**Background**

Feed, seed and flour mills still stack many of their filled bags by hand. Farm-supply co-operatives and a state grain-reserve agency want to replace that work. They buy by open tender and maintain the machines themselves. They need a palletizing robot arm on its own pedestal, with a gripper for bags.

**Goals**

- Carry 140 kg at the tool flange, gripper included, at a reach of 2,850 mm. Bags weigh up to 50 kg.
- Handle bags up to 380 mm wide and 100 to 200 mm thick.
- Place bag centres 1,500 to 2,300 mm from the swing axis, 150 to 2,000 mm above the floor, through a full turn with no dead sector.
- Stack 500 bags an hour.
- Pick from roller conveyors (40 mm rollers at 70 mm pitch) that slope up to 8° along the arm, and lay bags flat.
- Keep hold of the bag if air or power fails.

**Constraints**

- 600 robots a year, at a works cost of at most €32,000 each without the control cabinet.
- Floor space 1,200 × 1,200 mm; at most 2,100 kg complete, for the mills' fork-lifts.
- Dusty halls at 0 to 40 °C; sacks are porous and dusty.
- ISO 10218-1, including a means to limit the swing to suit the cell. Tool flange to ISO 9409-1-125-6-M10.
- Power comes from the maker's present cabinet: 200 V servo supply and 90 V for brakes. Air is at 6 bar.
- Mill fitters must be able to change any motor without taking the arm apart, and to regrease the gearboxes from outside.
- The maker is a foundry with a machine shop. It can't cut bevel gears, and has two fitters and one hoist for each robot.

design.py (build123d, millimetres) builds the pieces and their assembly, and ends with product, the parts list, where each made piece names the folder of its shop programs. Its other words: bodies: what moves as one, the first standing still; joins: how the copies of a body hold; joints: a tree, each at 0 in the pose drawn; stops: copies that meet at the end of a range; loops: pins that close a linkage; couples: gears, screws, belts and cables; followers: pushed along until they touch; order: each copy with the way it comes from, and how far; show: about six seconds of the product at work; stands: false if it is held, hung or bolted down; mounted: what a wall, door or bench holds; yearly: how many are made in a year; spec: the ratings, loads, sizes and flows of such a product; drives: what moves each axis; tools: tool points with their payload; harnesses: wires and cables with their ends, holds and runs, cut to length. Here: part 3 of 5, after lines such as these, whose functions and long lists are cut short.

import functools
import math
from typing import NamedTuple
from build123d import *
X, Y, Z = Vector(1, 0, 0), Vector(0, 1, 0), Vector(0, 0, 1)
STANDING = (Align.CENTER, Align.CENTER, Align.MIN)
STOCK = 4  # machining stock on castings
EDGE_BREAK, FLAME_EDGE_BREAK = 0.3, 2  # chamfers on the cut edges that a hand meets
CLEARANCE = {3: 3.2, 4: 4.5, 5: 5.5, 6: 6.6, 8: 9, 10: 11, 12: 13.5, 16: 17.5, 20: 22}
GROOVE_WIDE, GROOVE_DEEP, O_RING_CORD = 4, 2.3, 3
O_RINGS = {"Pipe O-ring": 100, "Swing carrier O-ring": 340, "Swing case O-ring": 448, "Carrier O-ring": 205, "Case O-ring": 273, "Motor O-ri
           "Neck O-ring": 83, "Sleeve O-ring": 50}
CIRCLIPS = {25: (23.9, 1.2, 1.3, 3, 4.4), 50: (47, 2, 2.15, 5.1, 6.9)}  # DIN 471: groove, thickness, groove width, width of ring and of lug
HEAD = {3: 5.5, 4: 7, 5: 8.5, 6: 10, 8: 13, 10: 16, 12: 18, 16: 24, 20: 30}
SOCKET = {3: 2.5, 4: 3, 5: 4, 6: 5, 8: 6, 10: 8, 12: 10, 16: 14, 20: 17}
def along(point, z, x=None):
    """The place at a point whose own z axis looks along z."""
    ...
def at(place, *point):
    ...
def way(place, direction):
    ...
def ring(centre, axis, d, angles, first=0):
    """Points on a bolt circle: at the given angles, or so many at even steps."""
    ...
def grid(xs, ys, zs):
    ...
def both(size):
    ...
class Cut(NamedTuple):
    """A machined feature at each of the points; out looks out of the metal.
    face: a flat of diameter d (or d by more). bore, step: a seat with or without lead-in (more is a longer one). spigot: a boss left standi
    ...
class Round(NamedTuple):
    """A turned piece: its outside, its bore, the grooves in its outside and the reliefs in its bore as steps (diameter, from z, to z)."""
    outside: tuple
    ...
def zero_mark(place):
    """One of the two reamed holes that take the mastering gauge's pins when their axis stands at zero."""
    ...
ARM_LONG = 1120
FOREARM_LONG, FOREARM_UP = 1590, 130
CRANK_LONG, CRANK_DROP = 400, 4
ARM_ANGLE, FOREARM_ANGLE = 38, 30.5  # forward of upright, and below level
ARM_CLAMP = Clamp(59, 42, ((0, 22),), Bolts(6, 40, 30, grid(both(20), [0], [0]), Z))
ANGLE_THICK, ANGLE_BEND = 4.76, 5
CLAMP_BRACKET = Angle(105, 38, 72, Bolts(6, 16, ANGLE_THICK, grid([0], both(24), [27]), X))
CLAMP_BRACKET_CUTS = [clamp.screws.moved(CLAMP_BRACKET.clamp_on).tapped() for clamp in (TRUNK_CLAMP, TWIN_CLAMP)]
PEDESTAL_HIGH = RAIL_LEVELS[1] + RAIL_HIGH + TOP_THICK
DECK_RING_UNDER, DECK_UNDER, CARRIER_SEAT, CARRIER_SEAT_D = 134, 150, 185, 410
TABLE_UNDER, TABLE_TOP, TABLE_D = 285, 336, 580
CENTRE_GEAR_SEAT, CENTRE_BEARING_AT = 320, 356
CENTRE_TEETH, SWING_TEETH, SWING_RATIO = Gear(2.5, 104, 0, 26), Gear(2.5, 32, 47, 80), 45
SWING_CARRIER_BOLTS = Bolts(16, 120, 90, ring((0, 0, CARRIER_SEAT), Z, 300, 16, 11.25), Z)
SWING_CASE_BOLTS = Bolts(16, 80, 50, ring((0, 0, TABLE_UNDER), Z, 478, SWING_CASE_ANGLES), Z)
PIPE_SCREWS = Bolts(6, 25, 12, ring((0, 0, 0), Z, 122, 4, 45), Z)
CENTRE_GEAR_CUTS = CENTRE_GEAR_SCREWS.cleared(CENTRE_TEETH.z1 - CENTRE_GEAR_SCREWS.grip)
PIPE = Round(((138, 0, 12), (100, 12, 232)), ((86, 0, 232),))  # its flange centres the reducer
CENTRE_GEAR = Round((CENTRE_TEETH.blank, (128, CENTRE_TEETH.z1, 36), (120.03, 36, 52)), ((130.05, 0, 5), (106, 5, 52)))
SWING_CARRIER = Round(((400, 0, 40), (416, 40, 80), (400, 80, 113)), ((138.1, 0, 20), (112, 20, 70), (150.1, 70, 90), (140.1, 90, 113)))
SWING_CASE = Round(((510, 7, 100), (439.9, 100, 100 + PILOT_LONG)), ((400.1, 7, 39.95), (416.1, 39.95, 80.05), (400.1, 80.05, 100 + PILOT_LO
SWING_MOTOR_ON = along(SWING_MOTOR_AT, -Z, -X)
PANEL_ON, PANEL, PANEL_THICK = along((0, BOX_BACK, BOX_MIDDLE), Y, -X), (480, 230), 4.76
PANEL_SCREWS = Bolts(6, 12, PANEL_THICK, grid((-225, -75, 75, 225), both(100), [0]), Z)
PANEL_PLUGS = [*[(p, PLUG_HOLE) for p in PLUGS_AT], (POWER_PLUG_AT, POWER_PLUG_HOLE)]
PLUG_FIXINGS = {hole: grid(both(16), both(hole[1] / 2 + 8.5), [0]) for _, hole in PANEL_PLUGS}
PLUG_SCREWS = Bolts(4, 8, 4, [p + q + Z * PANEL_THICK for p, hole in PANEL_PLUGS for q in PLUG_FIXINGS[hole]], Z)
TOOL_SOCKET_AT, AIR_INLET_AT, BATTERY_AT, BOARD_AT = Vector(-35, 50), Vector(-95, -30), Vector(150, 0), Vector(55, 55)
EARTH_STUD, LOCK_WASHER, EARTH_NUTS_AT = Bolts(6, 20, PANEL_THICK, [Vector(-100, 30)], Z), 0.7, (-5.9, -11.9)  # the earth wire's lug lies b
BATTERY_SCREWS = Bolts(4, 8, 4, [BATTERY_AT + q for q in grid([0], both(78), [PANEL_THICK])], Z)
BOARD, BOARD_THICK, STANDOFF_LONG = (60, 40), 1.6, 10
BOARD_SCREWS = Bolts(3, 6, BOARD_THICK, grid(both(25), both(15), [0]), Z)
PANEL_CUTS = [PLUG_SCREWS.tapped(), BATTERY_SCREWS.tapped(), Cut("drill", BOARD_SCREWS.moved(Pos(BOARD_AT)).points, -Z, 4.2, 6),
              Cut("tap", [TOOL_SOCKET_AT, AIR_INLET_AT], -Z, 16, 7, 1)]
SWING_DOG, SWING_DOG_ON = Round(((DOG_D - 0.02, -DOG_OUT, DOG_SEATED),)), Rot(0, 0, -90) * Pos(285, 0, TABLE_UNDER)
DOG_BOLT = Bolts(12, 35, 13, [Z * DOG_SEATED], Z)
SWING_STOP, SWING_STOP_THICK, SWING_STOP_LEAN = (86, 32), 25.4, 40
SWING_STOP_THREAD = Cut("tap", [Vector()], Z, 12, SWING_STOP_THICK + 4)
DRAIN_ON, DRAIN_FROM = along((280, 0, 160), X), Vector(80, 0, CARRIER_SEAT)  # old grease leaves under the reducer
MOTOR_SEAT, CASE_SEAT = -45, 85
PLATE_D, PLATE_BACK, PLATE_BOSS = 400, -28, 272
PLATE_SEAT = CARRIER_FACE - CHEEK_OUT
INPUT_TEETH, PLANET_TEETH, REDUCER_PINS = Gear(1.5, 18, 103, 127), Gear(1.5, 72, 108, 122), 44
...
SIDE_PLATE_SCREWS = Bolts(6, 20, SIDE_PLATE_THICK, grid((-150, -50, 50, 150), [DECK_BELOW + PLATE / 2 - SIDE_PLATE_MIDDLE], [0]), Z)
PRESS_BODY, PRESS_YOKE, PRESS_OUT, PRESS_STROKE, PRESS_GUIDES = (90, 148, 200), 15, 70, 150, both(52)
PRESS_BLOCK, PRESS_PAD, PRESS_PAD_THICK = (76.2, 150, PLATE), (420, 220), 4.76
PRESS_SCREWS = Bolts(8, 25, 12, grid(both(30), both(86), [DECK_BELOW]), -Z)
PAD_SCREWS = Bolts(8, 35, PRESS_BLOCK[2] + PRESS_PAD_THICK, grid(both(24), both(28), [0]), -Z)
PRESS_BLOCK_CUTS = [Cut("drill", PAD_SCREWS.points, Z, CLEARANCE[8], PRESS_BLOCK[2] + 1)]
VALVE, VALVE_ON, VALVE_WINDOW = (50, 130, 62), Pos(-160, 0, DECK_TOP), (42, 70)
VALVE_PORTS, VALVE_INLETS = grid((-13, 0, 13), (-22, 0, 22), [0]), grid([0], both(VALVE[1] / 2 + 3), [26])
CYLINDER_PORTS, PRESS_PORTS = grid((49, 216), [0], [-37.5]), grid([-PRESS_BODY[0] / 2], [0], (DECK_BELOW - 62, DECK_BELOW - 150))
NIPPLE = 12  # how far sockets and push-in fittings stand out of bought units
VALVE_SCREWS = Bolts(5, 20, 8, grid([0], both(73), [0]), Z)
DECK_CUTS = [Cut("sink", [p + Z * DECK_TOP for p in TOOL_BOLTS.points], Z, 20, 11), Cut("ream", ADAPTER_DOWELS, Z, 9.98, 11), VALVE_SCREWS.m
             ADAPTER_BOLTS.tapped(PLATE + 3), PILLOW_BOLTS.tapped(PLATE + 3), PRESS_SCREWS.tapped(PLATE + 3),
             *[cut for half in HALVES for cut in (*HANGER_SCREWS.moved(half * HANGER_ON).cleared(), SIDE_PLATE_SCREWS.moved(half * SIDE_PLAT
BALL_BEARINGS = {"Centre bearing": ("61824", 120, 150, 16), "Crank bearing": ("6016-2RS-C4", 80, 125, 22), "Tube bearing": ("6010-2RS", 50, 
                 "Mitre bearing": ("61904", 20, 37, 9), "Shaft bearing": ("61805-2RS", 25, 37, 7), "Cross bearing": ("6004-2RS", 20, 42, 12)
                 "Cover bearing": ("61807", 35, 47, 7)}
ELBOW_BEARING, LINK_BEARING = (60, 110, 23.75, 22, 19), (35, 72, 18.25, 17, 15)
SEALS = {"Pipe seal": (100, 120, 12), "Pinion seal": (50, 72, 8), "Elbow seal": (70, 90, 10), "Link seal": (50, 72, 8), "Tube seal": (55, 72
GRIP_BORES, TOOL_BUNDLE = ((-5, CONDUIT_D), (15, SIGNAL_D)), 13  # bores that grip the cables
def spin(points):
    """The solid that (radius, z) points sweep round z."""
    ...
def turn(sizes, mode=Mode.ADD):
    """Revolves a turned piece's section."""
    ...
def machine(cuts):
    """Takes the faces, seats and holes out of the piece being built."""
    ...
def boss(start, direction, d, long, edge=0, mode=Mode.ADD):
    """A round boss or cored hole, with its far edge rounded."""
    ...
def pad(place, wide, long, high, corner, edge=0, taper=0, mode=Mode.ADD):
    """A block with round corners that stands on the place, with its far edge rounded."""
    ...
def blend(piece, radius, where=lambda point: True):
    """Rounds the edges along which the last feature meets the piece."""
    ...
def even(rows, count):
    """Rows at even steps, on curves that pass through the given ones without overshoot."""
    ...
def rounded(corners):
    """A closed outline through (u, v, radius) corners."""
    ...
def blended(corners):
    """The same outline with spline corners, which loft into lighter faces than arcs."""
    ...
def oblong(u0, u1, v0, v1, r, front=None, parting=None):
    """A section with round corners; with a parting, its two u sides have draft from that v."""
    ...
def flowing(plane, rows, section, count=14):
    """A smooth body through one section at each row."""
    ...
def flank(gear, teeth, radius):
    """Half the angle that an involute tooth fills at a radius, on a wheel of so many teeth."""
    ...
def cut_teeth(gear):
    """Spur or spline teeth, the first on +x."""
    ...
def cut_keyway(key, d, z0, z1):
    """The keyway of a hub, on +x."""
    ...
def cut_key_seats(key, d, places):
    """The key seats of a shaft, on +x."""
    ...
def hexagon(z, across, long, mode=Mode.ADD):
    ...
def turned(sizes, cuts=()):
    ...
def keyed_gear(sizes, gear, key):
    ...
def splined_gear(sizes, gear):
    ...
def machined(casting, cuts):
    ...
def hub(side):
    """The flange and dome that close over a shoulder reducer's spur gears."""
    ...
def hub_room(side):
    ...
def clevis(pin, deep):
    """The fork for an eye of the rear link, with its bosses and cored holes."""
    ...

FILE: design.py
def crank_casting():
    with BuildPart() as crank:
        add(flowing(Plane.YZ, CRANK_ROWS, lambda *sizes: oblong(*sizes, 10), 22))
        pad(along((-192, 160, 6), -Y), 96, 70, 62, 24, edge=8, taper=5, mode=Mode.SUBTRACT)  # a pocket between two ribs
        blend(crank, 4)
        pad(CRANK_LUG_ON * along((-73, 0, 35), X), 56, 70, 92, 8, edge=5)  # meets its buffer when the forearm hangs straight down
        hub(1)
        blend(crank, 3)
        hub_room(1)
        pad(CRANK_MARK_ON * Pos(0, 0, -28), 44, 34, 28, 6, edge=3)
        boss((0, DOME_FACE + 2, 0), -Y, 94, DOME_FACE + 2 - LEG_OUT + STOCK)  # the stub that carries the arm's second leg
        blend(crank, 6)
        boss((0, LEG_OUT, 0), -Y, 88, 26)
        clevis(CRANK_PIN_ON, CRANK_CLEVIS)
    return crank.part


def make_crank():
    return machined(crank_casting(), [*CRANK_CUTS, zero_mark(CRANK_MARK_ON)])


LINK_EYES = grid([0], [0], (0, ARM_LONG))
LINK_CUTS = [cut for side in (-1, 1) for mouths in [[p + Y * side * EYE_HALF for p in LINK_EYES]]
             for cut in (Cut("face", mouths, Y * side, EYE_D + 4), Cut("bore", mouths, Y * side, LINK_BEARING[1] - 0.05, EYE_HALF - LINK_SHOULDER))]
LINK_CUTS.append(Cut("step", [p + Y * LINK_SHOULDER for p in LINK_EYES], Y, 66, 2 * LINK_SHOULDER + 1))  # bored with the first cup's seat, it is the datum for the second


def rear_link_casting():
    flute_rows = [(z, x0 + 20, x1 - 20) for z, x0, x1 in even(LINK_ROWS, 37)[3:-3]]
    with BuildPart() as link:
        add(flowing(Plane.XY, LINK_ROWS, lambda x0, x1: oblong(x0, x1, -LINK_HALF, LINK_HALF, 9, parting=0), 31))
        for side in (-1, 1):  # a flute along each side
            add(flowing(Plane.XY, flute_rows, lambda x0, x1: blended([(x0 + 6, side * LINK_WEB, 6), (x1 - 6, side * LINK_WEB, 6), (x1 + 6, side * 35, 0), (x0 - 6, side * 35, 0)]), 25), mode=Mode.SUBTRACT)
        with Locations(*[along(p, Y) for p in LINK_EYES]):
            add(spin([(0, -EYE_HALF - 3), (EYE_D / 2 - 1, -EYE_HALF - 3), (EYE_D / 2, 0), (EYE_D / 2 - 1, EYE_HALF + 3), (0, EYE_HALF + 3)]))
            Cylinder(LINK_CORE / 2, 80, mode=Mode.SUBTRACT)
    return link.part


def make_rear_link():
    return machined(rear_link_casting(), LINK_CUTS)


def elbow_flange_outline(place):
    """The flange between elbow housing and forearm: round above, cut away below to clear the fork."""
    with BuildSketch(Plane(place)) as outline:
        with BuildLine():
            corners = Polyline(*FLANGE_CORNERS, *[(-y, z) for y, z in FLANGE_CORNERS[::-1]])
            ThreePointArc(corners @ 1, (0, FLANGE_R), corners @ 0)
        make_face()
    return outline.sketch


def elbow_flange(place, thick):
    extrude(elbow_flange_outline(place), amount=thick, dir=X)


def haunch_section(y0, y1, under):
    rim = y0 - COVE_R
    return rounded([(y0 + HAUNCH_LEAN, under, 0), (y1, under, 9), (y1, HAUNCH_TOP, 0), (rim, HAUNCH_TOP, 0), (rim, COVE_TOP, 0), (y0, COVE_TOP, COVE_R)])


def elbow_lever():
    """The lever passes under the motor plate, and sweeps up into the housing in a round throat."""
    with BuildPart(mode=Mode.PRIVATE) as lever:
        add(flowing(Plane.YZ, LEVER_ROWS, lambda *sizes: oblong(*sizes, 9), 26))
        add(flowing(Plane.YZ, HAUNCH_ROWS, haunch_section, 12))
        with BuildSketch(Plane.XZ):
            add(Face(rounded([(-CRANK_LONG, THROAT_FLOOR, 0), (HOUSING_BACK, THROAT_FLOOR, THROAT_R), (HOUSING_BACK, FOREARM_UP, 0), (-CRANK_LONG, FOREARM_UP, 0)])))
        extrude(amount=2 * LINK_Y, dir=Y, mode=Mode.SUBTRACT)
    return lever.part


def elbow_housing_casting():
    with BuildPart() as housing:
        add(flowing(Plane.YZ, HOUSING_ROWS, lambda y, z0, z1, r: oblong(-y, y, z0, z1, r)))
        elbow_flange(along((40, 0, FOREARM_UP), X), HOUSING_FRONT + STOCK - 40)
        blend(housing, 6)
        with BuildSketch(Plane.XZ.offset(LUG_IN), Plane.XZ.offset(2 - LUG_OUT)):  # the two pivot lugs
            Circle(LUG_D / 2)
            Polygon((-52, -28), (56, -18), (66, 40), (50, 112), (-125, 112), (-125, 62), align=None)
        extrude(amount=LUG_OUT - 2 - LUG_IN)
        add(elbow_lever())
        pad(along((-270, 38, -23), Y), 60, 54, 62, 22, edge=14, taper=4, mode=Mode.SUBTRACT)  # cores out the fork's yoke
        blend(housing, 3)
        clevis(LEVER_PIN_ON, LEVER_CLEVIS)
        for side in (-1, 1):
            boss(Y * side * (LUG_IN + 10), Y * side, 86, LUG_OUT + 3 - LUG_IN - 10)
        for seat in ELBOW_GREASE + ELBOW_BOSSES:
            boss(at(seat, 0, 0, -30), way(seat, Z), 28, 30, edge=3)
        pad(along((HOUSING_BACK - 10, 0, FOREARM_UP), X), *GEAR_ROOM, BULKHEAD - HOUSING_BACK + 10, 45, edge=4, mode=Mode.SUBTRACT)
        boss((HOUSING_FRONT + 10, 0, FOREARM_UP), -X, 142, 148, edge=20, mode=Mode.SUBTRACT)
        boss((0, 0, FOREARM_UP), -X, 64, 100, mode=Mode.SUBTRACT)
        pad(Pos(-4, 0, 0), 100, 2 * LUG_IN - 6, 100, 14, mode=Mode.SUBTRACT)  # the tool lines enter from below
        pad(ELBOW_CLAMP_ON * Pos(0, 0, -7), ARM_CLAMP.long + 24, ARM_CLAMP.wide + 24, 7, 20, taper=60)  # ramps up to the clamp, so as not to notch the lever's root
    return housing.part


def make_elbow_housing():
    return machined(elbow_housing_casting(), HOUSING_CUTS + HOUSING_HOLES)


def forearm_core():
    rear, front = (r - FOREARM_WALL for r in TUBE_R)
    with BuildPart() as core:
        with BuildSketch():
            add(Face(rounded([(HOUSING_FRONT + 12, 0, 0), (FOREARM_END - 32, 0, 0), (FOREARM_END - 32, front, 8), (HOUSING_FRONT + 12, rear, 2)])))
        revolve(axis=Axis.X)
        add(flowing(Plane.YZ, HUMP_ROOM, lambda y, top: oblong(-y, y, 10, top, 8), 8))
        boss((0, 0, 0), X, 56, FOREARM_END + 70)
        pad(OUTLETS_ON * Pos(0, 0, -25), 62, 30, 16, 14, edge=2)
        pad(HATCH_ON * Pos(0, 0, -50), *HAND_HOLE, 60, HAND_HOLE_CORNER)  # reaches the tool lines' sockets
    return core.part


def forearm_casting():
    neck, (rear, front) = HOUSING_FRONT + FLANGE_THICK + 3, TUBE_R
    root = rear + (front - rear) * ROOT_LONG / (FOREARM_END - END_FLANGE_THICK - neck)
    sideways = Plane((0, 0, 0), x_dir=Z, z_dir=X)
    with BuildPart() as forearm:
        add(flowing(sideways, RIB_ROWS, lambda y, z: oblong(-z, z, -y, y, 20, parting=0), 8))
        for side in (-1, 1):  # a scoop between the ribs of each side
            pad(along((1270, side * 90, 0), Y * -side), 300, 84, 42, 14, taper=20, mode=Mode.SUBTRACT)
        with BuildSketch():
            add(Face(rounded([(HOUSING_FRONT - 9, 0, 0), (FOREARM_END + STOCK, 0, 0), (FOREARM_END + STOCK, WRIST_FLANGE_D / 2, 0), (FOREARM_END - END_FLANGE_THICK, WRIST_FLANGE_D / 2, 4),
                              (FOREARM_END - END_FLANGE_THICK, front, 8), (neck + ROOT_LONG, root, 200), (neck, rear + ROOT_RISE, 9), (neck, rear + 14, 0),
                              (HOUSING_FRONT - 2, rear + 14, 0), (HOUSING_FRONT - 2, 79, 0), (HOUSING_FRONT - 9, 79, 0)])))
        revolve(axis=Axis.X)
        add(flowing(sideways, HUMP_ROWS, lambda y, top: oblong(10, top, -y, y, 14, parting=0), 10))
        blend(forearm, 5)
        elbow_flange(along((HOUSING_FRONT - STOCK, 0, 0), X), neck - HOUSING_FRONT + STOCK)
        for x in FOREARM_BOSSES:  # for the user's cable clamps
            boss((x, 0, 60), Z, 26, BOSS_TOP - 60, edge=3)
            blend(forearm, 5)
        pad(OUTLETS_ON * Pos(0, 0, -20), 70, 36, 22, 17, edge=2)
        pad(HUMP_BRACKET_ON * along((-28, 0, 25), X), CLAMP_BRACKET.wide + 8, 34, 28, 6, edge=2)
        pad(HATCH_ON * Pos(0, 0, -40), *HATCH_SEAT, 40 + STOCK, HATCH_SEAT_CORNER)
        add(forearm_core(), mode=Mode.SUBTRACT)
    return forearm.part


def make_forearm():
    return machined(forearm_casting(), FOREARM_CUTS)


def wrist_housing_casting():
    with BuildPart() as housing:
        with BuildSketch():
            add(Face(rounded([(0, 0, 0), (0, NECK_D / 2, 0), (-100, NECK_D / 2, 0), (20 - WRIST_NECK, 55, 6), (20 - WRIST_NECK, WRIST_FLANGE_D / 2, 2), (-WRIST_NECK - STOCK, WRIST_FLANGE_D / 2, 0),
                              (-WRIST_NECK - STOCK, 54, 0), (-WRIST_NECK - 8, 54, 0), (-WRIST_NECK - 8, 0, 0)])))
        revolve(axis=Axis.X)
        boss((0, BARREL_RIGHT - 3, 0), Y, BARREL_D, BARREL_LEFT - BARREL_RIGHT + 6)
        blend(housing, 4)
        boss((0, -42, 0), Y, 100, 88, edge=3, mode=Mode.SUBTRACT)  # the mitre gears' chamber
        boss((0, 0, 0), Y, 72, 90, mode=Mode.SUBTRACT)
        boss((0, 0, 0), -Y, 47, 90, mode=Mode.SUBTRACT)
        boss((0, 0, 0), -X, 74, 200, mode=Mode.SUBTRACT)
    return housing.part


def make_wrist_housing():
    return machined(wrist_housing_casting(), [*WRIST_CUTS, WRIST_RIM_THREADS])


def cheek_outline(radius, under):
    """A round head on a waist that flares into the square foot."""
    flank_corners = [(BLOCK_HALF, under, 0), (BLOCK_HALF, BLOCK_EDGE + 5, 10), (WAIST_HALF, WAIST_AT, 25), (WAIST_HALF, 0, 0)]
    with BuildSketch(mode=Mode.PRIVATE) as outline:
        Circle(radius)
        add(Face(rounded(flank_corners + [(-x, z, r) for x, z, r in flank_corners[::-1]])))
        fillet([v for v in outline.vertices() if abs(Vector(v).length - radius) < 0.01 and v.Y < -1], 25)
    return outline.sketch


def cheek(side, radius, inner, outer):
    """A cheek of the tilting housing; the reducer's side has its outer edge rounded too."""
    with BuildPart(mode=Mode.PRIVATE) as wall:
        extrude(Plane.XZ.offset(-inner) * cheek_outline(radius, BLOCK_UNDER - 3), amount=abs(outer - inner) + 3, dir=Y * side)
        for rim, size in zip(wall.edges().group_by(Axis.Y)[::2 * side], (5, 8)[:1 + (side > 0)]):
            fillet([edge for edge in rim if edge.center().Z > BLOCK_UNDER], size)
    add(wall.part)


def tilting_housing_casting():
    under = BLOCK_UNDER - 3
    with BuildPart() as housing:
        cheek(1, LEFT_CHEEK_R, *LEFT_CHEEK)
        cheek(-1, RIGHT_CHEEK_R, *RIGHT_CHEEK[::-1])
        with BuildSketch(Plane.XZ.offset(-LEFT_CHEEK[0] - 10)):  # the block slopes away under the wrist's neck
            add(Face(rounded([(-BLOCK_HALF, under, 0), (BLOCK_HALF, under, 0), (BLOCK_HALF, BLOCK_EDGE, 8), (0, -55, 36), (-BLOCK_HALF, BLOCK_EDGE, 8)])))
        extrude(amount=LEFT_CHEEK[0] - RIGHT_CHEEK[1] + 20)
        blend(housing, 2, lambda p: p.Z > BLOCK_EDGE)
        with BuildSketch(Plane.XZ.offset(36)):  # a rib beside the gear cheek
            add(Face(rounded([(32, -130, 0), (78, -130, 0), (66, -62, 8), (32, -62, 4)])))
        extrude(amount=12)
        with BuildSketch(Plane.XZ.offset(-GEAR_FLOOR)) as chamber:  # for the spur gears
            Circle(66)
            with Locations((0, LOWER_SHAFT)):
                Circle(48)
            fillet([v for v in chamber.vertices() if -90 < v.Y < -30], 10)
        extrude(amount=40, mode=Mode.SUBTRACT)
        boss((0, 0, 0), -Y, 78, 100, mode=Mode.SUBTRACT)
        boss((0, LEFT_CHEEK[0] - 1, 0), Y, 138, 50, mode=Mode.SUBTRACT)
        boss((0, -100, LOWER_SHAFT), Y, 47, 184, mode=Mode.SUBTRACT)
        pad(along((0, -8, -120), Y), 96, 32, 90, 15, mode=Mode.SUBTRACT)  # grease room, which keeps the walls even
        for x in both(45):  # grease passes here from the spur gears to the mitre gears
            boss((x, 20, -123), -Y, 20, 116, mode=Mode.SUBTRACT)
        boss((0, 0, under), Z, 102, 16, mode=Mode.SUBTRACT)
        boss((0, 0, under), Z, 50, 54, mode=Mode.SUBTRACT)
    return housing.part

def make_tilting_housing():
    return machined(tilting_housing_casting(), TILT_CUTS + TILT_MARKS)


def motor_flange_casting():
    with BuildPart() as plate:
        with BuildSketch(Plane.XZ):
            add(Face(rounded([(29, MOTOR_SEAT - 3, 0), (PLATE_BOSS / 2 - 1, MOTOR_SEAT - 3, 3), (PLATE_BOSS / 2, PLATE_BACK, 6), (PLATE_D / 2 - 1, PLATE_BACK, 3), (PLATE_D / 2, PLATE_SEAT + 3, 0),
                              (169, PLATE_SEAT + 3, 3), (168, 3, 0), (69, 3, 0), (68, 5, 0), (29, 5, 0)])))
        revolve(axis=Axis.Z)
        for seat in GAUGE_PADS_ON:
            pad(seat * Pos(0, 0, -5), 44, 20, 5, 6, taper=5)
    return plate.part


def make_motor_flange():
    return machined(motor_flange_casting(), [*PLATE_CUTS, GAUGE_THREADS])


# ======== Turned pieces and gears ========
def make_cable_pipe():
    return turned(PIPE, PIPE_SCREWS.cleared())


def make_centre_gear():
    with BuildPart() as gear:
        turn(CENTRE_GEAR)
        machine(CENTRE_GEAR_CUTS)
        cut_teeth(CENTRE_TEETH)
    return gear.part


def make_swing_pinion():
    return keyed_gear(SWING_PINION, SWING_TEETH, MOTOR_KEY)


def make_input_pinion():
    return keyed_gear(INPUT_PINION, INPUT_TEETH, MOTOR_KEY)


def make_motor_pinion():
    return keyed_gear(MOTOR_PINION, MOTOR_TEETH, PINION_KEY)


def make_tube_gear():
    return keyed_gear(TUBE_GEAR, TRANSFER_TEETH, SMALL_KEY)


def make_shaft_gear():
    return splined_gear(SHAFT_GEAR, TRANSFER_TEETH)


def make_upper_gear():
    return splined_gear(UPPER_GEAR, UPPER_TEETH)


def make_lower_gear():
    return splined_gear(LOWER_GEAR, LOWER_TEETH)


def keyed_shaft(sizes, keys, key=SMALL_KEY, spline=None):
    with BuildPart() as shaft:
        turn(sizes)
        for z in keys:
            cut_key_seats(key, next(d for d, _, z1 in sizes.outside if z < z1), [z])
        if spline:
            cut_teeth(spline)
    return shaft.part


def drawn_tube(d, bore, z0, z1):
    with BuildPart() as tube:
        with BuildSketch(Plane.XY.offset(z0)):
            Circle(d / 2)
            Circle(bore / 2, mode=Mode.SUBTRACT)
        extrude(amount=z1 - z0)
    return tube.part


def make_drive_tube():
    return drawn_tube(TUBE_D, TUBE_BORE, TUBES_FROM, TUBES_TO)


def make_tube_nose():
    return keyed_shaft(TUBE_NOSE, TUBE_KEYS[:1])


def make_tube_tail():
    return keyed_shaft(TUBE_TAIL, TUBE_KEYS[1:])


def make_drive_shaft():
    return drawn_tube(SHAFT_D, SHAFT_BORE, TUBES_FROM, TUBES_TO)


def make_shaft_nose():
    return keyed_shaft(SHAFT_NOSE, [MITRE_KEY_AT])


def make_shaft_tail():
    return keyed_shaft(SHAFT_TAIL, [], spline=TAIL_SPLINE)


def make_cross_shaft():
    return keyed_shaft(CROSS_SHAFT, [MITRE_KEY_AT], spline=CROSS_SPLINE)


def make_end_washer():
    return turned(END_WASHER)


def make_pinion_washer():
    return turned(PINION_WASHER)


def make_elbow_stub():
    return turned(STUB, STUB_CUTS)


def make_elbow_cap():
    return turned(CAP, CAP_CUTS)


def make_swing_dog():
    return turned(SWING_DOG, [DOG_BOLT.tapped()])


def make_link_pin():
    return turned(PIN, [PIN_SCREW.tapped()])


def make_pin_collar():
    return turned(PIN_COLLAR)


def make_cone_spacer():
    return turned(CONE_SPACER)


def make_bearing_spacer():
    return turned(BEARING_SPACER)


def make_shaft_guard():
    return drawn_tube(GUARD_D, GUARD_D - 2 * GUARD_WALL, GUARD_FROM, GUARD_TO)


def make_neck_sleeve():
    return turned(NECK_SLEEVE)


def make_upper_sleeve():
    return turned(UPPER_SLEEVE, UPPER_SLEEVE_CUTS)


def make_lower_sleeve():
    return turned(LOWER_SLEEVE, LOWER_SLEEVE_SCREWS.cleared())


def make_pitch_cover():
    return turned(PITCH_COVER, PITCH_COVER_CUTS)


def make_tool_flange():
    return turned(TOOL_FLANGE, [*FLANGE_CUTS, FLANGE_MARK])


# ======== Plates and sheet ========
def holes(bolts):
    """Clearance holes in the sketch being built."""
    with Locations(*[(p.X, p.Y) for p in bolts.points]):
        Circle(CLEARANCE[bolts.d] / 2, mode=Mode.SUBTRACT)


def plate(outline, thick, cuts=(), edge=0):
    with BuildPart() as piece:
        extrude(outline, amount=thick, dir=Z)
        if edge:
            chamfer(piece.edges().filter_by(Plane.XY), edge)
        machine(cuts)
    return piece.part


def connector_plate_outline():
    with BuildSketch() as outline:
        RectangleRounded(*PANEL, 10)
        holes(PANEL_SCREWS)
        holes(EARTH_STUD)
        for p, hole in PANEL_PLUGS:
            with Locations(p):
                RectangleRounded(*hole, 3, mode=Mode.SUBTRACT)
        with Locations(BATTERY_AT):
            Circle(8, mode=Mode.SUBTRACT)
    return outline.sketch


def make_connector_plate():
    return plate(connector_plate_outline(), PANEL_THICK, PANEL_CUTS)


def make_battery_board():
    with BuildSketch() as outline:
        Rectangle(*BOARD)
        holes(BOARD_SCREWS)
    return plate(outline.sketch, BOARD_THICK)


def bearing_retainer_outline():
    with BuildSketch() as outline:
        Circle(RETAINER_D / 2)
        Circle(RETAINER_HOLE / 2, mode=Mode.SUBTRACT)
        holes(RETAINER_SCREWS)
    return outline.sketch


def make_bearing_retainer():
    return plate(bearing_retainer_outline(), RETAINER_THICK)


def bent_angle(sizes):
    t, r = ANGLE_THICK, ANGLE_BEND
    with BuildSketch(Plane.XZ) as section:
        add(Face(rounded([(sizes.leg, 0, 0), (sizes.leg, t, 0), (t, t, r), (t, sizes.foot, 0), (0, sizes.foot, 0), (0, 0, r + t)])))
    extrude(section.sketch, amount=sizes.wide / 2, both=True)
    machine(sizes.screws.cleared())


def make_clamp_bracket():
    with BuildPart() as bracket:
        bent_angle(CLAMP_BRACKET)
        machine(CLAMP_BRACKET_CUTS)
    return bracket.part


def make_torque_arm():
    with BuildPart() as arm:
        bent_angle(TORQUE_ARM)
        with BuildSketch(Plane.XY, Plane.ZY):
            SlotOverall(2 * TORQUE_SLOT_END, TORQUE_SLOT_WIDE)
        extrude(amount=ANGLE_THICK + ANGLE_BEND, both=True, mode=Mode.SUBTRACT)
        machine(TORQUE_ARM_CUTS)
    return arm.part


def bracket_blank(tip):
    with BuildSketch() as outline:
        with Locations((tip, 0)):
            Rectangle(BRACKET_FOOT - tip, BRACKET_WIDE, align=(Align.MIN, Align.CENTER))
        holes(BRACKET_SCREWS)
        holes(TURRET_EARTH)
    return outline.sketch


def make_cable_bracket():
    t, r, lean = BRACKET_THICK, BRACKET_BEND, math.radians(BRACKET_LEAN)
    x, z = BRACKET_ARM * math.sin(lean), BRACKET_HIGH + BRACKET_ARM * math.cos(lean)
    with BuildPart() as bracket:
        with BuildSketch(Plane.XZ):
            add(Face(rounded([(BRACKET_FOOT, 0, 0), (BRACKET_FOOT, t, 0), (t, t, r), (t, BRACKET_HIGH - t * math.tan(lean / 2), r), (x + t * math.cos(lean), z - t * math.sin(lean), 0),
                              (x, z, 0), (0, BRACKET_HIGH, r + t), (0, 0, r + t)])))
        extrude(amount=BRACKET_WIDE / 2, both=True)
        machine(BRACKET_SCREWS.cleared() + TURRET_EARTH.cleared() + BRACKET_CUTS)
    return bracket.part


def stay_outline():
    with BuildSketch() as outline:
        RectangleRounded(STAY_LONG, STAY_WIDE, 5, align=(Align.MIN, Align.CENTER))
        holes(STAY_SCREWS)
    return outline.sketch


def make_harness_stay():
    return plate(stay_outline(), BRACKET_THICK, STAY_CUTS)


def make_gear_cover():
    return plate(cheek_outline(RIGHT_CHEEK_R, BLOCK_UNDER), GEAR_COVER_THICK, GEAR_COVER_CUTS)


def hump_cover_outline():
    with BuildSketch() as outline:
        RectangleRounded(*HATCH, 10)
        holes(HATCH_SCREWS)
    return outline.sketch


def make_hump_cover():
    return plate(hump_cover_outline(), HATCH_THICK)


def swing_stop_outline():
    long, wide = SWING_STOP
    with BuildSketch() as outline:
        with Locations((long / 2, 0)):
            SlotCenterToCenter(long, wide)
    return outline.sketch


def make_swing_stop():
    return plate(swing_stop_outline(), -SWING_STOP_THICK, [SWING_STOP_THREAD])


def wrist_motor_plate_outline():
    return RectangleRounded(*MOTOR_PLATE[::-1], HOUSING_ROWS[0][4])


def make_wrist_motor_plate():
    return plate(wrist_motor_plate_outline(), MOTOR_PLATE_THICK, MOTOR_PLATE_CUTS)


# ======== Gripper ========
def adapter_outline():
    with BuildSketch() as outline:
        RectangleRounded(*ADAPTER)
        Circle(TOOL_RECESS / 2 - STOCK, mode=Mode.SUBTRACT)
    return outline.sketch


def make_adapter_plate():
    return plate(Pos(0, 0, DECK_TOP) * adapter_outline(), ADAPTER_THICK, ADAPTER_CUTS)


def gripper_deck_outline():
    with BuildSketch() as outline:
        RectangleRounded(*DECK, 4)
        with Locations((VALVE_ON.position.X, 0)):
            RectangleRounded(*VALVE_WINDOW, 9, mode=Mode.SUBTRACT)
    return outline.sketch


def make_gripper_deck():
    return plate(Pos(0, 0, DECK_BELOW) * gripper_deck_outline(), PLATE, DECK_CUTS, EDGE_BREAK)


def side_plate_outline():
    with BuildSketch() as outline:
        RectangleRounded(*SIDE_PLATE, 5)
        holes(SIDE_PLATE_SCREWS)
    return outline.sketch


def make_side_plate():
    return plate(side_plate_outline(), SIDE_PLATE_THICK)


def hanger_outline():
    half, (outer, inner) = HANGER_WIDE / 2, HANGER_TOP
    return Face(rounded([(-half, -half, 15), (half, -half, 15), (half, 50, 20), (inner, HANGER_HIGH - 30, 10), (inner, HANGER_HIGH, 0), (outer, HANGER_HIGH, 0), (outer, 110, 20), (-half, 50, 20)]))


def make_hanger():
    return plate(hanger_outline(), PLATE, HANGER_CUTS)


def make_jaw_shaft():
    return keyed_shaft(JAW_SHAFT, JAW_KEYS, JAW_KEY)


def jaw_lever_outline():
    """From the shaft down to the rod's eye, and on to the top bar."""
    under, over = (TOP_BAR_Z + z for z in both(TOP_BAR[1] / 2))
    return Face(rounded([(-24, 24, 20), (-10, under + 12, 20), (SWING_ARM_OUT, under, 0), (SWING_ARM_OUT, over, 0), (34, over + 20, 25), (22, 24, 20)]))


def make_jaw_lever():
    return plate(jaw_lever_outline(), PLATE, JAW_LEVER_CUTS)


def swing_arm_outline():
    inner = SWING_ARM_OUT - SWING_ARM_WIDE
    return Face(rounded([(-CLAMP_EAR, JAW_HUB, 5), (-CLAMP_EAR, -JAW_HUB, 5), (0, -JAW_HUB, 12), (inner, SWING_ARM_KNEE - 14, 20), (inner, SWING_ARM_END, 6), (SWING_ARM_OUT, SWING_ARM_END, 2),
                         (SWING_ARM_OUT, SWING_ARM_KNEE, 20), (JAW_HUB, -6, 12), (JAW_HUB, JAW_HUB, 24)]))


def make_swing_arm():
    """Its slit hub is clamped on the shaft; the key keeps both arms of a jaw in line."""
    with BuildPart() as arm:
        add(plate(swing_arm_outline(), PLATE, SWING_ARM_CUTS))
        cut_keyway(JAW_KEY, JAW_SHAFT_D, 0, PLATE)
        Box(CLAMP_EAR, CLAMP_SLIT, PLATE, align=(Align.MAX, Align.CENTER, Align.MIN), mode=Mode.SUBTRACT)
    return arm.part


def jaw_bar(section, z, cuts):
    with BuildPart() as bar:
        with Locations((0, SWING_ARM_OUT + section[0] / 2, z)):
            Box(JAW_LONG, *section)
        machine(cuts)
    return bar.part


def make_top_bar():
    return jaw_bar(TOP_BAR, TOP_BAR_Z, TOP_BAR_SCREWS.cleared())


def make_tine_bar():
    return jaw_bar(TINE_BAR, TINE_BAR_Z, TINE_BAR_CUTS)


def make_tine():
    with BuildPart() as tine:
        with BuildLine():
            FilletPolyline((0, 0, 0), (0, 0, -TINE_DROP), (0, -TINE_REACH, -TINE_DROP), radius=TINE_BEND)
        with BuildSketch():
            Circle(TINE_D / 2)
        sweep()
        chamfer([face.edge() for face in tine.faces().filter_by(GeomType.PLANE)], TINE_TIP)
        machine([TINE_THREAD])
    return tine.part


def make_press_block():
    return plate(Rectangle(*PRESS_BLOCK[:2]), -PRESS_BLOCK[2], PRESS_BLOCK_CUTS)


def press_pad_outline():
    with BuildSketch() as outline:
        RectangleRounded(*PRESS_PAD, 30)
        holes(PAD_SCREWS)
    return outline.sketch


def make_press_pad():
    return plate(press_pad_outline(), PRESS_PAD_THICK)


# ======== Bought: fasteners, bearings and seals ========
@functools.cache
def cap_screw(d, length):
    """ISO 4762"""
    with BuildPart() as piece:
        add(spin([(0, -length), (d / 2 - 0.5, -length), (d / 2, 0.5 - length), (d / 2, 0), (HEAD[d] / 2, 0), (HEAD[d] / 2, 0.9 * d), (HEAD[d] / 2 - 0.1 * d, d), (0, d)]))
        hexagon(d, SOCKET[d], -0.55 * d, Mode.SUBTRACT)
    return piece.part


def screws(bolts, *frames):
    return [place * cap_screw(bolts.d, bolts.length) for place in bolts.places(*frames)]


def headless(d, length):
    """A set screw or taper plug."""
    with BuildPart() as piece:
        turn(Round(((d, -length, 0),)))
        hexagon(0, d / 2, -min(d, length) / 2, Mode.SUBTRACT)
    return piece.part


def washer(bore, outside, thick):
    with BuildSketch() as outline:
        Circle(outside / 2)
        Circle(bore / 2, mode=Mode.SUBTRACT)
    return plate(outline.sketch, thick)


def circlip(d):
    """DIN 471; it thins toward its lugs."""
    groove, thick, _, wide, lug = CIRCLIPS[d]
    r = groove / 2
    with BuildSketch() as outline:
        with Locations((0, 0.2 * wide)):
            Circle(r + 0.8 * wide)
        Rectangle(3 * lug, r + lug, align=(Align.CENTER, Align.MAX))
        Circle(r + lug, mode=Mode.INTERSECT)
        Circle(r, mode=Mode.SUBTRACT)
        Rectangle(lug, r + 2 * lug, align=(Align.CENTER, Align.MAX), mode=Mode.SUBTRACT)
        with Locations(*grid(both(lug), [-math.sqrt((r + lug / 2) ** 2 - lug ** 2)], [0])):
            Circle(lug / 4.5, mode=Mode.SUBTRACT)
    return plate(outline.sketch, thick)


def hex_nut(d, across, high):
    """ISO 4032"""
    with BuildPart() as nut:
        hexagon(0, across, high)
        Cylinder(d / 2, 2 * high, mode=Mode.SUBTRACT)
    return nut.part


def shoulder_screw(long):
    """ISO 7379"""
    with BuildPart() as screw:
        turn(Round(((12, -18, 0), (15.96, 0, long), (24, long, long + 11))))
        hexagon(long + 11, 8, -6, Mode.SUBTRACT)
    return screw.part


def make_diamond_pin():
    """Its round shank is pressed in under z = 0; the lands of its head lie on y."""
    (across, over_lands), (d, z0, z1) = DIAMOND, DIAMOND_PIN.outside[-1]
    with BuildPart() as pin:
        turn(DIAMOND_PIN)
        with BuildSketch(Plane.XY.offset(z0)):
            Circle(d)
            Polygon((across, 0), (0, over_lands), (-across, 0), (0, -over_lands), align=None, mode=Mode.SUBTRACT)
        extrude(amount=z1 - z0, mode=Mode.SUBTRACT)
    return pin.part


def parallel_key(key):
    with BuildPart() as piece:
        with BuildSketch(Plane.YZ.offset(-key.in_shaft)):
            SlotOverall(key.long - 0.04, key.wide - 0.04, rotation=90)
        extrude(amount=key.high)
    return piece.part


def make_grease_nipple():
    with BuildPart() as nipple:
        add(spin([(1, -5.5), (5, -5.5), (5, 0), (3, 0), (3, 3), (2.4, 5), (3.25, 7), (3.25, 8), (1.6, 10.5), (1, 10.5)]))
        hexagon(0, 11, 3)
    return nipple.part


def ball_bearing(name):
    """Outer ring with its seals, and inner ring with the row of balls."""
    number, bore, outside, wide = BALL_BEARINGS[name]
    r, high = bore / 2, (outside - bore) / 2
    track = [(r + a * high, b * wide) for a, b in ((0.3, 0), (0.3, 0.25), (0.7, 0.25), (0.8, 0.5), (0.7, 0.75), (0.3, 0.75), (0.3, 1))]
    around = [(a + 0.03, b + math.copysign(0.03, b - wide / 2)) for a, b in track[1:-1]]
    rim = r + 0.72 * high
    with BuildPart() as outer:
        add(spin([(rim, 0), (rim, 0.5), (around[0][0], 0.5), *around, (around[0][0], wide - 0.5), (rim, wide - 0.5), (rim, wide), *Round(((outside, 0, wide),)).contour()[::-1]]))
        if number.endswith("NR"):
            add(Pos(0, 0, SNAP_RING_AT) * washer(outside - 2, SNAP_RING_D, SNAP_RING_THICK))
    with BuildPart() as inner:
        add(spin(track + Round((), ((bore, 0, wide),)).contour(inner=True)[::-1]))
    return outer.part, inner.part


def taper_bearing(bore, outside, wide, cone_wide, cup_wide):
    """Cup, with its back on z = 0, and cone with the row of rollers."""
    r, high = bore / 2, (outside - bore) / 2
    race = lambda z: r + 0.62 * high + z / 4
    low, top = wide - 0.87 * cone_wide, wide - 0.2 * cone_wide
    with BuildPart() as cup:
        add(spin([(race(cup_wide), cup_wide), (race(0), 0), (outside / 2 - 1, 0), (outside / 2, 1), (outside / 2, cup_wide)]))
    with BuildPart() as cone:
        add(spin([(r, wide - cone_wide), (r + 0.28 * high, wide - cone_wide), (r + 0.28 * high, low), (race(low) - 0.02, low), (race(top) - 0.02, top), (r + 0.5 * high, top), (r + 0.5 * high, wide - 1),
                  (r + 0.42 * high, wide), (r + 1, wide), (r, wide - 1)]))
    return cup.part, cone.part


def shaft_seal(name):
    """DIN 3760 A; the air side lies on z = 0."""
    d, outside, wide = SEALS[name]
    with BuildPart() as seal:
        add(spin([(d / 2 + a * (outside - d) / 2, b * wide) for a, b in ((0.93, 0), (1, 0.1), (1, 0.9), (0.93, 1), (0.72, 1), (0.72, 0.28), (0.25, 0.28), (0.25, 0.9), (0.15, 0.9), (0, 0.72), (0.15, 0.28), (0.16, 0))]))
    return seal.part


def o_ring(name):
    with BuildPart() as seal:
        Torus((O_RINGS[name] + O_RING_CORD) / 2, O_RING_CORD / 2)
    return seal.part


def o_ring_groove(name, z, into):
    machine([Cut("groove", [Z * z], Z * -into, O_RINGS[name], GROOVE_DEEP)])


# ======== Bought: motors and reducers ========
def rotor_sizes(motor, play=0):
    """Shaft, with brake disc and magnet core."""
    journal, rear = motor.shaft + 10 + 2 * play, 12 - motor.body
    return Round(((journal, rear - play, rear + 16 - play), (0.7 * motor.square + 20 * play, rear + 16 - play, rear + 24 + play), (journal, rear + 24 + play, rear + 50 - play),
                  (0.55 * motor.square + 20 * play, rear + 50 - play, play - 30), (journal, play - 30, motor.shoulder), (motor.shaft, motor.shoulder, motor.reach)))


def motor_sockets(motor):
    """Mouths of the power and encoder sockets."""
    return Vector(motor.square / 2 + NIPPLE, 0, 28 - motor.body), Vector(motor.square / 2 + 2, 0, 22 - motor.long)


def shaft_thread(motor):
    return Cut("tap", [Vector(0, 0, motor.reach)], Z, motor.end_thread, 24)


def motor_case(motor, bolts):
    with BuildPart() as case:
        with BuildSketch():
            RectangleRounded(motor.square, motor.square, 14)
            holes(bolts)
        extrude(amount=-motor.flange)
        for across, z0, z1 in ((motor.square, motor.flange, 0.3 * motor.body), (motor.square - 4, 0.3 * motor.body, motor.body)):  # end shield and stator
            with BuildSketch(Plane.XY.offset(-z0)) as octagon:
                Rectangle(across, across)
                chamfer(octagon.vertices(), motor.corner + 1)
            extrude(amount=z0 - z1)
        Cylinder(motor.spigot / 2, 5, align=STANDING)
        boss(motor_sockets(motor)[0], -X, 42 if motor is BIG_MOTOR else 28, NIPPLE + 4)
        turn(rotor_sizes(motor, 0.05), Mode.SUBTRACT)
        o_ring_groove("Motor O-ring" if motor is BIG_MOTOR else "Wrist O-ring", 0, -1)
    return case.part


def motor_encoder(motor):
    back, high = along((0, 0, -motor.body), -Z), motor.long - motor.body
    with BuildPart() as cap:
        for across, corner, long in ((motor.square - 2, motor.corner + 1, motor.cap_rim), (0.56 * motor.square, 0.14 * motor.square, high)):
            with BuildSketch(Plane(back)) as octagon:
                Rectangle(across, across)
                chamfer(octagon.vertices(), corner)
            extrude(amount=long)
            chamfer(cap.edges().group_by(Axis.Z)[0], 4)
        pad(back * Pos(motor.square / 4, 0, 0), motor.square / 2 - 16, 44, high - 6, 6, edge=3)
        for p in ring((0, 0, -motor.body - motor.cap_rim), Z, 0.74 * motor.square, 4, 45):  # its screws
            boss(p, -Z, 9, 4, edge=1)
        boss(motor_sockets(motor)[1], -X, 16, NIPPLE)
    return cap.part

def motor_rotor(motor, key):
    with BuildPart() as rotor:
        turn(rotor_sizes(motor))
        machine([shaft_thread(motor)])
        cut_key_seats(key, motor.shaft, [MOTOR_KEY_AT])
    return rotor.part


def make_swing_carrier():
    with BuildPart() as carrier:
        turn(SWING_CARRIER)
        o_ring_groove("Swing carrier O-ring", 0, 1)
        machine(SWING_CARRIER_BOLTS.moved(Pos(0, 0, -CARRIER_SEAT)).cleared(SWING_CARRIER.outside[-1][2] - SWING_CARRIER_BOLTS.grip))
        boss(X * DRAIN_FROM.X, Z, 8, SWING_CARRIER.outside[-1][2], mode=Mode.SUBTRACT)  # the grease's way past discs and bearings
    return carrier.part


def make_swing_case():
    with BuildPart() as case:
        turn(SWING_CASE)
        o_ring_groove("Swing case O-ring", TABLE_UNDER - CARRIER_SEAT, -1)
        machine([SWING_CASE_BOLTS.moved(Pos(0, 0, -CARRIER_SEAT)).tapped()])
    return case.part


def make_reducer_carrier():
    with BuildPart() as carrier:
        turn(CARRIER)
        o_ring_groove("Carrier O-ring", 0, 1)
        machine([CARRIER_BOLTS.tapped()])
        boss(X * PLATE_DRAIN.X, Z, 9, CARRIER.outside[-1][2], mode=Mode.SUBTRACT)  # the grease's way to and from the discs
        with Locations(*PLANETS_AT):
            turn(Round(((30.1, 12, 44.95), (38.1, 44.95, 80.05), (30.1, 80.05, 126))), Mode.SUBTRACT)
    return carrier.part


def make_reducer_case():
    with BuildPart() as case:
        turn(CASE)
        o_ring_groove("Case O-ring", CASE_SEAT, -1)
        machine(CASE_BOLTS.cleared())
    return case.part


def make_reducer_crankshaft():
    with BuildPart() as shaft:
        turn(Round((PLANET_TEETH.blank,), ((0, PLANET_TEETH.z0, PLANET_TEETH.z1 - 3), (64, PLANET_TEETH.z1 - 3, PLANET_TEETH.z1))))
        turn(CRANKSHAFT)
        cut_teeth(PLANET_TEETH)
    return shaft.part


def reducer_input(sizes, key_at):
    with BuildPart() as shaft:
        turn(sizes)
        cut_key_seats(SMALL_KEY, 20, [key_at])
    return shaft.part


def make_pitch_carrier():
    with BuildPart() as carrier:
        turn(PITCH_CARRIER)
        o_ring_groove("Wrist O-ring", BARREL_LEFT - LEFT_CHEEK[1], 1)
        machine(PITCH_CARRIER_BOLTS.cleared(9))
    return carrier.part


def make_turn_case():
    with BuildPart() as case:
        with BuildSketch():
            RectangleRounded(2 * BLOCK_HALF - 2, 2 * BLOCK_HALF - 2, 16)
            Circle(70, mode=Mode.SUBTRACT)
            holes(TURN_BOLTS)
        extrude(amount=TURN_BOLTS.grip)
        turn(TURN_CASE)
        o_ring_groove("Wrist O-ring", 0, 1)
    return case.part


def hub_thread(gear, bore, hub_d):
    """For a set screw, across from the keyway."""
    return Cut("tap", [Vector(-hub_d / 2, 0, gear.z1 - 5)], -X, 6, (hub_d - bore) / 2 + 1)


def mitre_gear(gear, bore, hub_d):
    """A straight mitre gear; the apex of its cones is the origin, and the first tooth lies on +x."""
    c, m, r = math.sqrt(0.5), gear.module, gear.radius
    heel = [(r + h * c, r - h * c) for h in (m, -1.6 * m)]
    toe = gear.z0 / heel[1][1]
    flanks = []
    for h in (-1.25, -0.5, 0, 0.5, 1.3):
        half = (math.pi * c / gear.teeth - flank(gear, gear.teeth / c, r / c + h * m)) / c
        p = Vector(r + h * m * c, 0, r - h * m * c).rotate(Axis.Z, math.degrees(half))
        flanks.append(p * (2 * r / (p.X + p.Z)))
    gap = flanks + [Vector(p.X, -p.Y, p.Z) for p in flanks[::-1]]
    with BuildPart() as piece:
        add(spin([(0, gear.z0), *[(a * toe, b * toe) for a, b in heel[::-1]], *heel, (hub_d / 2, heel[1][1]), (hub_d / 2, gear.z1), (0, gear.z1)]))
        seat = NOSE_FROM if bore > SHAFT_D else 0
        boss((0, 0, seat), Z, bore, gear.z1, mode=Mode.SUBTRACT)
        cut_keyway(SMALL_KEY, round(bore), seat, gear.z1)
        if seat:  # the hollow gear's lip keeps the inner shaft's front bearing in
            boss((0, 0, 0), Z, 34, seat, mode=Mode.SUBTRACT)
        if bore > round(bore):  # a gear that slips on has a set screw
            machine([hub_thread(gear, bore, hub_d)])
        with PolarLocations(0, gear.teeth, 180 / gear.teeth):
            add(Solid.make_loft([Wire.make_polygon([p * k for p in gap]) for k in (toe - 0.05, 1.05)], ruled=True), mode=Mode.SUBTRACT)
    return piece.part


# ======== Bought: sockets, glands and the gripper's units ========
def panel_connector(hole):
    """A heavy-duty bulkhead housing with its crimp insert."""
    with BuildPart() as housing:
        with BuildSketch():
            RectangleRounded(44, hole[1] + 30, 4)
            with Locations(*PLUG_FIXINGS[hole]):
                Circle(CLEARANCE[4] / 2, mode=Mode.SUBTRACT)
        extrude(amount=PLUG_SCREWS.grip)
        pad(Pos(), 43, hole[1] + 7, 29, 5)
        pad(Pos(0, 0, 14), *hole, 20, 3, mode=Mode.SUBTRACT)
        pad(Pos(0, 0, -NIPPLE), hole[0] - 1, hole[1] - 1, NIPPLE, 3)
    return housing.part


def bulkhead_fitting(thread, across, high, bore):
    """A socket, push-in fitting or gland that screws into a wall."""
    with BuildPart() as fitting:
        hexagon(0, across, 6)
        boss((0, 0, 0), -Z, thread, 9)
        boss((0, 0, 0), Z, across - 3, high, edge=2)
        Cylinder(bore / 2, 3 * high, mode=Mode.SUBTRACT)
    return fitting.part


def make_battery_box():
    with BuildPart() as box:
        with BuildSketch():
            RectangleRounded(30, 170, 6)
            with Locations(*[(p - BATTERY_AT) - Z * PANEL_THICK for p in BATTERY_SCREWS.points]):
                Circle(CLEARANCE[4] / 2, mode=Mode.SUBTRACT)
        extrude(amount=BATTERY_SCREWS.grip)
        pad(Pos(), 78, 140, 42, 8, edge=4)
        boss((0, 0, 0), -Z, 14, 6)
    return box.part


def buffer(d, high, stud):
    with BuildPart() as piece:
        boss((0, 0, 0), Z, d, high, edge=4)
        boss((0, 0, 0), -Z, stud, 16)
    return piece.part


def clamp_half(clamp):
    """Its parting face lies on z = 0."""
    with BuildPart() as half:
        pad(Pos(), clamp.long, clamp.wide, clamp.high / 2, 3)
        for x, d in clamp.bores:
            with Locations(along((x, 0, 0), Y)):
                add(spin([(r, side * z) for side in (-1, 1) for r, z in ((d / 2, clamp.wide / 2 - 3), (d / 2 + 1.5, clamp.wide / 2), (0, clamp.wide / 2))[::side]]), mode=Mode.SUBTRACT)
        machine(clamp.screws.moved(Pos(0, 0, -clamp.high / 2)).cleared(clamp.high - clamp.screws.grip))
    return half.part


def make_cable_grip():
    return turned(Round(((54, -41, -37), (CHEEK_HOLE + 1.5, -37, 0), (60, 0, 5))), [Cut("drill", [(x, 0, 5)], Z, d, 47) for x, d in GRIP_BORES])


def make_swivel_rotor():
    with BuildPart() as rotor:
        turn(SWIVEL_ROTOR)
        machine([*TOOL_BOLTS.cleared(), Cut("ream", [TOOL_DOWEL], Z, 9.98, 12), Cut("ream", [TOOL_DOWEL - Z * SWIVEL_HIGH], -Z, 10, 12)])
        for port in SWIVEL_OUTLETS:
            boss(at(port, 0, 0, -2), way(port, Z), 14, NIPPLE + 2)
    return rotor.part


def make_swivel_stator():
    with BuildPart() as stator:
        turn(SWIVEL_STATOR)
        pad(SWIVEL_BLOCK_ON, *SWIVEL_BLOCK, 3)
        for p in SWIVEL_INLETS:
            boss(p, Y, 14, NIPPLE)
        boss(STATOR_PIN_AT, Y, *STATOR_PIN, edge=1)
    return stator.part


def make_valve_block():
    with BuildPart() as block:
        with BuildSketch():
            RectangleRounded(VALVE[0], VALVE[1] + 30, 4)
            holes(VALVE_SCREWS)
        extrude(amount=VALVE_SCREWS.grip)
        pad(Pos(), *VALVE[:2], 36, 3)
        for y in (-36, 0, 36):
            pad(Pos(0, y, 0), VALVE[0] - 4, 30, VALVE[2], 3, edge=2)
        boss(VALVE_INLETS[0], Y, 14, 2 * VALVE_INLETS[1].Y)
    return block.part


def make_pillow_block():
    with BuildPart() as housing:
        pad(Pos(), 140, 38, PILLOW_FOOT, 11, edge=2)
        with BuildSketch(Plane.XZ):
            with Locations((0, PILLOW_HIGH)):
                Circle(34.5)
            Polygon((-39, 8), (39, 8), (34.5, PILLOW_HIGH), (-34.5, PILLOW_HIGH), align=None)
        extrude(amount=11, both=True)
        with Locations(along((0, 0, PILLOW_HIGH), Y)):
            turn(Round(((33.8, -20, -5.05), (44.1, -5.05, 5.05), (33.8, 5.05, 20))), Mode.SUBTRACT)
        with BuildSketch():
            with Locations(*grid(both(PILLOW_BOLTS_APART / 2), [0], [0])):
                SlotOverall(15, 12)
        extrude(amount=PILLOW_FOOT, mode=Mode.SUBTRACT)
    return housing.part


def make_jaw_cylinder():
    """ISO 15552, 63 x 80, with its rear eye at the origin."""
    with BuildPart() as body:
        with BuildSketch():
            Circle(18)
            Rectangle(33, 36, align=(Align.MIN, Align.CENTER))
            Circle(8, mode=Mode.SUBTRACT)
        extrude(amount=EYE_WIDE / 2, both=True)
        for x, long, across in ((32, 35, 75), (67, 131, 71), (198, 35, 75)):
            pad(along((x, 0, 0), X), across, across, long, 8)
        boss((233, 0, 0), X, 45, 26)
        boss((CYLINDER_PORTS[0].X, -30, 0), -Y, 26, 20, edge=2)  # end lock
        for p in CYLINDER_PORTS:  # throttles, with their needles
            boss(p, -Z, 14, NIPPLE)
            boss(p - Z * 6, -Y, 8, 22, edge=1)
        pad(along((CYLINDER_PORTS[0] + CYLINDER_PORTS[1]) / 2 + Z * 2, -Z), 30, 7, 6, 2)  # position switch
        boss((80, 0, 0), X, CYLINDER_BORE, CYLINDER_STROKE + 24.2, mode=Mode.SUBTRACT)
        boss((80, 0, 0), X, 20.1, 190, mode=Mode.SUBTRACT)
    return body.part


def make_jaw_rod():
    with BuildPart() as rod:
        boss((80.05, 0, 0), X, CYLINDER_BORE - 0.1, 24)
        boss((90, 0, 0), X, 20, CYLINDER_LONG - 104)
        with Locations((CYLINDER_LONG, 0, 0)):
            Cylinder(21, EYE_WIDE)
            Cylinder(8, EYE_WIDE, mode=Mode.SUBTRACT)
    return rod.part


def make_press_cylinder():
    with BuildPart() as body:
        with BuildSketch(Plane.XY.offset(DECK_BELOW)):
            RectangleRounded(*PRESS_BODY[:2], 5)
            with Locations(*grid(both(18), both(PRESS_BODY[1] / 2), [0])):  # switch slots
                Rectangle(7, 10, mode=Mode.SUBTRACT)
        extrude(amount=-PRESS_BODY[2])
        with BuildSketch(Plane.XY.offset(DECK_BELOW)):
            RectangleRounded(PRESS_BODY[0], 192, 6)
            holes(PRESS_SCREWS)
        extrude(amount=-PRESS_SCREWS.grip)
        for p in PRESS_PORTS:
            boss(p, -X, 14, NIPPLE)
        pad(along((PRESS_PORTS[0] + PRESS_PORTS[1]) / 2, -X), 7, 30, 4, 2)  # position switch
        boss((0, 0, DECK_BELOW - 14.95), -Z, 50, PRESS_STROKE + 20.1, mode=Mode.SUBTRACT)
        for y in (0, *PRESS_GUIDES):
            boss((0, y, DECK_BELOW - 10), -Z, 20.1, PRESS_BODY[2], mode=Mode.SUBTRACT)
    return body.part


def make_press_rod():
    long = PRESS_BODY[2] + PRESS_YOKE - 13
    with BuildPart() as rod:
        pad(Pos(), 72, 140, PRESS_YOKE, 6)
        for y in (0, *PRESS_GUIDES):
            boss((0, y, 0), Z, 20, long)
        boss((0, 0, long), -Z, 49.9, 20)
        machine([PAD_SCREWS.tapped()])
    return rod.part


# ======== Where everything stands ========
def rolling(a, b, point):
    """1 if two wheels that touch at the point turn the same way about their own z axes, else -1."""
    return math.copysign(1, way(a, Z).cross(point - a.position).dot(way(b, Z).cross(point - b.position)))


def meshed(place, gear, mate, mate_gear, point):
    """The place of a gear, turned so that its teeth lie in its mate's gaps at the point; and its turns for one of the mate's."""
    own, other = (math.degrees(math.atan2(p.Y, p.X)) for p in (at(place.inverse(), point), at(mate.inverse(), point)))
    ratio = rolling(place, mate, point) * mate_gear.teeth / gear.teeth
    return place * Rot(0, 0, (own - ratio * other - 180 / gear.teeth) % (360 / gear.teeth)), ratio


def spur_meshed(place, gear, mate, mate_gear):
    return meshed(place, gear, mate, mate_gear, (place.position + mate.position) / 2)


FLIP = Rot(180, 0, 0)
BASE = Pos(0, 0, PEDESTAL_HIGH)
QUARTERS = [Rot(0, 0, 90 * k) for k in range(4)]
PANEL_FRAME = BASE * PANEL_ON
SWING, CENTRE = BASE * Pos(0, 0, CARRIER_SEAT), BASE * Pos(0, 0, CENTRE_GEAR_SEAT)
SHOULDER = BASE * SHOULDER_ON
ARM, CRANK = SHOULDER * Rot(0, ARM_ANGLE, 0), SHOULDER * Rot(0, FOREARM_ANGLE - CRANK_DROP, 0)
ELBOW = Pos(at(ARM, 0, 0, ARM_LONG)) * Rot(0, FOREARM_ANGLE, 0)
FOREARM = ELBOW * FOREARM_ON
WRIST = FOREARM * WRIST_ON
TILT = Pos(WRIST.position)
TOOL, PITCH_UNIT, TURN_UNIT = TILT * TOOL_ON, TILT * PITCH_ON, TILT * TURN_ON
DRIVES = [SHOULDER * drive_on(side, -Z) for side in (-1, 1)]
CASES = [ARM * drive_on(-1), CRANK * drive_on(1)]
PINS = [CRANK * CRANK_PIN_ON, ELBOW * LEVER_PIN_ON]
EYE_SIDES = [pin * side for pin in PINS for side in (FLIP, Pos())]
EARS = [ARM * ear_on(side) for side in (-1, 1)]
STUBS = [ELBOW * stub for stub in STUBS_ON]
CAPS = [ear * Pos(0, 0, FORK_OUT) for ear in EARS]
BIG_MOTORS = [BASE * SWING_MOTOR_ON] + [drive * Pos(0, 0, MOTOR_SEAT) for drive in DRIVES]
WRIST_MOTORS = [FOREARM * MOTOR_PLATE_ON * Pos(p) for p in WRIST_MOTORS_AT]
STAY = FOREARM * MOTOR_PLATE_ON * STAY_ON
SHAFTS = WRIST * along((0, 0, 0), -X)
SWING_ROTOR, SWING_STAGE = spur_meshed(BIG_MOTORS[0], SWING_TEETH, CENTRE, CENTRE_TEETH)
BIG_ROTORS = [SWING_ROTOR, *BIG_MOTORS[1:]]
PLANETS = [spur_meshed(drive * Pos(p), PLANET_TEETH, drive, INPUT_TEETH)[0] for drive in DRIVES for p in PLANETS_AT]
WRIST_ROTORS, TRANSFER_STAGES = zip(*[spur_meshed(motor, MOTOR_TEETH, SHAFTS, TRANSFER_TEETH) for motor in WRIST_MOTORS])
PITCH_SHAFT, PITCH_STAGE = meshed(WRIST * along((0, 0, 0), Y), LARGE_MITRE, SHAFTS, LARGE_MITRE, at(WRIST, -1, 1, 0))
UPPER, UPPER_STAGE = meshed(WRIST * UPPER_ON, SMALL_MITRE, SHAFTS, SMALL_MITRE, at(WRIST, -1, -1, 0))
